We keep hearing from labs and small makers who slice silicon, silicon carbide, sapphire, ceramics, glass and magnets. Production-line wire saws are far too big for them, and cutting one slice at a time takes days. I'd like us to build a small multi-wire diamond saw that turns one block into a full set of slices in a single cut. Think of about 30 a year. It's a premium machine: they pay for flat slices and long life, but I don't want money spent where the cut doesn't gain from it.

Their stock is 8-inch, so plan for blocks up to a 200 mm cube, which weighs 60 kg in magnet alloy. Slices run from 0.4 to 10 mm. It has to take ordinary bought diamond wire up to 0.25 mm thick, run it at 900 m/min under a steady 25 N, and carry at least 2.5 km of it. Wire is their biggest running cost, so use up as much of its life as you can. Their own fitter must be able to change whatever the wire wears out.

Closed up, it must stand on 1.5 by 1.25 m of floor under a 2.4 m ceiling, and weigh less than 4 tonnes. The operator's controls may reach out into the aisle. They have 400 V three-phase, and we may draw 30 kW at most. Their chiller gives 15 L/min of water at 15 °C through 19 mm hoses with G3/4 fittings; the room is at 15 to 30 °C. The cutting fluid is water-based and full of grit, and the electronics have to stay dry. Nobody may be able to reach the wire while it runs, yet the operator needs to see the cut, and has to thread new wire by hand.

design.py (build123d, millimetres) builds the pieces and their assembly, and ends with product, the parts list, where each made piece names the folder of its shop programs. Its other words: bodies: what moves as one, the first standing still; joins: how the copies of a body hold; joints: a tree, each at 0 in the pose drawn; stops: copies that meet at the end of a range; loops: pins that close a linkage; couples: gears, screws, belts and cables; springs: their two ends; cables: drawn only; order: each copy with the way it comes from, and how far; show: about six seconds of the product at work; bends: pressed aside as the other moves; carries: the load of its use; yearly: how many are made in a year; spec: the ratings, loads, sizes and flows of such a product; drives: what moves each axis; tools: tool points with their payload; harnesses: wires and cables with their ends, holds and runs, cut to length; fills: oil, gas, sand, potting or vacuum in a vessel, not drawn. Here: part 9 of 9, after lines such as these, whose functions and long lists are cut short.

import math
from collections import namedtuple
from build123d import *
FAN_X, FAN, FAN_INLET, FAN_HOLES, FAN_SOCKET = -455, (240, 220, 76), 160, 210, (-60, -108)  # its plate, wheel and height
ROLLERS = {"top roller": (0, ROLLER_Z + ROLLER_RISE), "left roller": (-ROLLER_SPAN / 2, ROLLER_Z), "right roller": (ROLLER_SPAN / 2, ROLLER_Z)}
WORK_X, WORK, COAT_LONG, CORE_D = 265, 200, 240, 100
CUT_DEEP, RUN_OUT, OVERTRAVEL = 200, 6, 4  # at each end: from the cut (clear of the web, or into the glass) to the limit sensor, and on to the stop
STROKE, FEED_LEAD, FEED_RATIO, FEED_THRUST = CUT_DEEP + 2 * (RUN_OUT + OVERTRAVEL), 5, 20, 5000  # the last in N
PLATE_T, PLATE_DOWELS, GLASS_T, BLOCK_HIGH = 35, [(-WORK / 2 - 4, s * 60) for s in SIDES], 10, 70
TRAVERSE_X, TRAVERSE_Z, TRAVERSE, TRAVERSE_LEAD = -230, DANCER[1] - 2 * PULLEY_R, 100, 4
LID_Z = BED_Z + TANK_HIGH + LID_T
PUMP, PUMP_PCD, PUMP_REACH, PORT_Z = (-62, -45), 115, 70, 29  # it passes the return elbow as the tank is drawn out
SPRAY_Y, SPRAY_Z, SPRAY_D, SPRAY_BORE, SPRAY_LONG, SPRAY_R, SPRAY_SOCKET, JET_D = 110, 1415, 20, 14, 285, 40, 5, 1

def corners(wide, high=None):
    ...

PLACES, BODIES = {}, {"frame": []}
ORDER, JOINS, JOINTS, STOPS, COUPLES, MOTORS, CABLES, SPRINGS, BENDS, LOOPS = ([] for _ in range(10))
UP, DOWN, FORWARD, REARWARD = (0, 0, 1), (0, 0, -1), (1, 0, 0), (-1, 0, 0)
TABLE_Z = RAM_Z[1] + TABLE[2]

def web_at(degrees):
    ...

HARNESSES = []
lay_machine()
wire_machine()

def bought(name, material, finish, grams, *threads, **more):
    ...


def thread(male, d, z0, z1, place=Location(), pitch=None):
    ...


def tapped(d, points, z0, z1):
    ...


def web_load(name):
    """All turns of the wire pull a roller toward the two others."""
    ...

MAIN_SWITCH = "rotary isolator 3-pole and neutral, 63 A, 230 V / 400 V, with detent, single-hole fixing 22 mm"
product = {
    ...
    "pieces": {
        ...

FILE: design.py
        **{piece: bought(name, "PA6 V0", finish, grams) for piece, name, finish, grams in (
            ("Main breaker", "circuit breaker 3-pole C50 400 V", "white plastic", 340), ("Branch breaker", "circuit breaker 3-pole C16 400 V", "white plastic", 340),
            ("Control breaker", "circuit breaker 1-pole C10 230 V", "white plastic", 115), ("Drive contactor", "contactor 3-pole 65 A, coil 24 V DC, mirror contact", "grey plastic", 860),
            ("Pump contactor", "motor starter 0.2 to 2.4 A with fuses and overload trip, 400 V, control 24 V DC", "grey plastic", 260), ("Power supply", "rail power supply 24 V 20 A 480 W, five outputs fused at 4 A", "aluminium", 1040),
            ("Controller", "motion controller for 16 bus axes, 14 in, 10 out, 24 V 12 W", "dark grey plastic", 520),
            ("Input output module", "digital module for the controller, 16 in, 16 relay outputs of 2 A, 24 V", "dark grey plastic", 310),
            ("Analogue module", "analogue module for the controller, 4 in 0-10 V, 24 V", "dark grey plastic", 220),
            ("Safety controller", "safety module for the controller, with safety bus master and standstill monitor, 20 safe inputs, 4 test outputs, 6 safe outputs of 2 A, 24 V", "yellow plastic", 260),
            ("Terminal strip", "20 double-deck rail terminals 2.5 mm2 24 A, with plug-in bridges", "grey plastic", 220), ("Earth terminal", "earth terminal 6 mm2, bonded to the rail", "green plastic", 22),
            ("Neutral block", "6 bridged rail terminals, one of 16 mm2 76 A and five of 6 mm2", "blue plastic", 100), ("Earth block", "10 earth terminals, one of 16 mm2 and nine of 6 mm2, bonded to the rail", "green plastic", 280),
            ("End clip", "end clip for a 35 mm rail, 9.5 wide", "grey plastic", 12))},
        "Braking resistor": bought("wire-wound braking resistor 47 ohm, 1200 W continuous in still air, in a perforated cage 430 x 185 x 120, on feet, with a thermostat and leads", "galvanised steel and ceramic", "zinc steel", 4300),
        "Lead grommet": bought("rubber grommet for a hole of 16 in a panel of 3, bore 6", "rubber EPDM", "black rubber", 2),
        "Din rail": bought("mounting rail 35 x 7.5, IEC 60715, 560 long", "steel", "zinc steel", 190),
        "Cable duct": bought("slotted cable duct 50 x 80, 450 long", "PVC", "grey plastic", 180),
        "Duct lid": bought("snap-on lid for a cable duct 50, 450 long", "PVC", "grey plastic", 60),
        "Busbar": bought("insulated plug-in busbar, 3-phase, 20 pins at 17.8, 10 mm2, 63 A", "copper and PC-ABS V0", "light grey plastic", 160),
        "Tie mount": bought("cable tie saddle with a stud M5", "PA6", "black plastic", 4, thread(True, 5, 0, -8)),
        "Tie pad": bought("cable tie base 28 x 28, for bonding", "PA6", "black plastic", 2),
        "Earth stud": bought("weld-on earth stud M6 with nut", "steel", "copper", 9),
        "Earth bolt": bought("screw-in earth stud M6 with nut", "brass", "brass", 12, thread(True, 6, 0, -10)),
        "Panel grommet": bought("rubber grommet for a hole of 50 in a panel of 3, bore 42", "rubber EPDM", "black rubber", 10),
        "Hood gland": bought("brass cable gland M32 x 1.5, insert for six cables of 5 to 6", "brass", "nickel", 115, thread(True, 32, 0, -11, pitch=1.5)),
        "Fan": bought("centrifugal roof fan 220 in a finger guard, with alarm output, 24 V 80 W, 1000 m3/h free and 600 at 150 Pa", "PA6-GF30 V0", "black plastic", 1500,
                      *tapped(4, corners(FAN_HOLES), 0, 10)),
        "Inlet filter": bought("cabinet inlet filter, flat grille 255, cut-out 224", "abs v0", "light grey plastic", 600),
        "Grommet": bought("rubber brush grommet for a hole of 50, bore 42", "rubber EPDM", "black rubber", 12),  # the bristles that close round the cables are left out
        "Mains gland": bought("brass cable gland M32 x 1.5", "brass", "nickel", 110, thread(True, 32, 0, -11, pitch=1.5)),
        "Isolator body": bought(MAIN_SWITCH, "PA6 V0", "grey plastic", 260, thread(True, 22, 0, 6, pitch=1)),
        "Isolator plate": bought(MAIN_SWITCH, "PA6 V0", "yellow plastic", 25, thread(False, 22, 0, 6, pitch=1)),
        "Isolator spindle": bought(MAIN_SWITCH, "PA6 V0", "black plastic", 4),
        "Isolator knob": bought(MAIN_SWITCH, "PA6 V0", "red plastic", 30),
    },
    "bodies": BODIES,
    "joins": JOINS,
    "joints": JOINTS,
    "stops": STOPS,
    "loops": LOOPS,
    "couples": COUPLES,
    "springs": SPRINGS,
    "bends": BENDS,
    "drives": MOTORS,
    "tools": [{"on": "Work plate-1", "at": [WORK_X, 0, TABLE_Z + PLATE_T], "payload_kg": 60}],  # a 200 cube of magnet alloy
    "carries": [{"on": ["Work plate-1"], "newtons": 600}],
    "fills": [{"in": "Tank shell-1", "of": "water", "litres": 45}],
    # Supplies. Mains, 3 x 400 V with N and PE, 50 A: gland, isolator and main breaker (5 x 16 mm2), then both drive contactors in series and the busbar.
    #   400 V by the branch breakers: five spindle drives (12 A), each to its roller or spool motor (4 x 2.5 screened, with the encoder's pair in the same cable);
    #     two tension drives (6.6 A, 4 x 1 and pair); the starter to the coolant pump (0.6 A, 4 x 1, with PE on an earth terminal of its own).
    #   565 V DC: the link between these seven drives (2.5 mm2), and the braking resistor on the top roller's drive (1.5 mm2).
    #   230 V by the control breakers: the feed drive (5.5 A, 4 x 1, encoder and brake pairs), two traverse drives (0.9 A, 4 x 0.5 and pair) and, ahead of the contactors, the power supply.
    #   24 V, five outputs of the power supply, each fused at 4 A (0.75 mm2): the left drives with the feed's brake; the right drives; controller with its safety and analogue modules, tension board,
    #     the eight guard locks' solenoids (6 x 0.25) and the contactors' coils, which return through the braking resistor's thermostat; touch panel, sensors, and the input output module with the oil pump; the fan.
    #   Inputs: two limit sensors, the flow switch, the fan's alarm and three buttons to the input output module, the float switch to the controller (4 x 0.34); both load cells
    #     by the tension board to the analogue module (0.25 screened); both stop buttons, the enabling grip (8 x 0.25), key switch, reset button, and eight guard locks and
    #     three guard switches in four zones, to the safety controller, which works the locks, the drives' STO inputs and the contactors.
    "cables": CABLES,
    "harnesses": HARNESSES,
    "order": ORDER,
    "show": [
        {"move": {"hatch": 400, "left hood latch": 90, "left wire latch": 90}, "seconds": 0.5},
        {"move": {"left hood door": 100, "left wire door": 100}, "seconds": 0.8},
        {"move": {**web_at(1440), "feed": STROKE / 2, "left traverse": -TRAVERSE, "right traverse": -TRAVERSE,
                  "left tension arm": 10, "right tension arm": 10}, "seconds": 2, "steady": True},
        {"move": {**web_at(160), "feed": STROKE - OVERTRAVEL, "left traverse": 0, "right traverse": 0,
                  "left tension arm": -10, "right tension arm": -10}, "seconds": 2, "steady": True},
        {"move": {"feed": 0, "left tension arm": 0, "right tension arm": 0, "hatch": 0, "left hood door": 0, "left wire door": 0}, "seconds": 1},
        {"move": {"left hood latch": 0, "left wire latch": 0, "pendant arm": -20, "pendant": -20}, "seconds": 0.6},
    ],
    "spec": {
        "size": [None, None, 2100],
        "grams": 3500000,
        "volts": 400, "watts": 25000, "rpm": 2270, "bar": 0.6, "range_c": [15, 30],
        "meets": ["water"], "wetted": ["Pan-1", "Return pipe-1", "Tank shell-1", "Manifold-1", "Left spray pipe-1", "Right spray pipe-1", "Table-1", "Work plate-1", "Hood shell-1"],
        "loads": [*map(web_load, ROLLERS), {"on": "Work plate-1", "newtons": FEED_THRUST, "way": DOWN, "at": [WORK_X, 0, TABLE_Z + PLATE_T]}],
        "flows": [{"of": "water", "bar": 0.6, "in": [*PUMP, LID_Z - 215], "out": [WORK_X, -SPRAY_Y, SPRAY_Z], "open": {"spray valve": 0}, "shut": {"spray valve": 90}, "bore": 12}],
        "mates": [["Heat exchanger-1", "G3/4"], ["Manifold-1", "G3/4"]],
    },
}
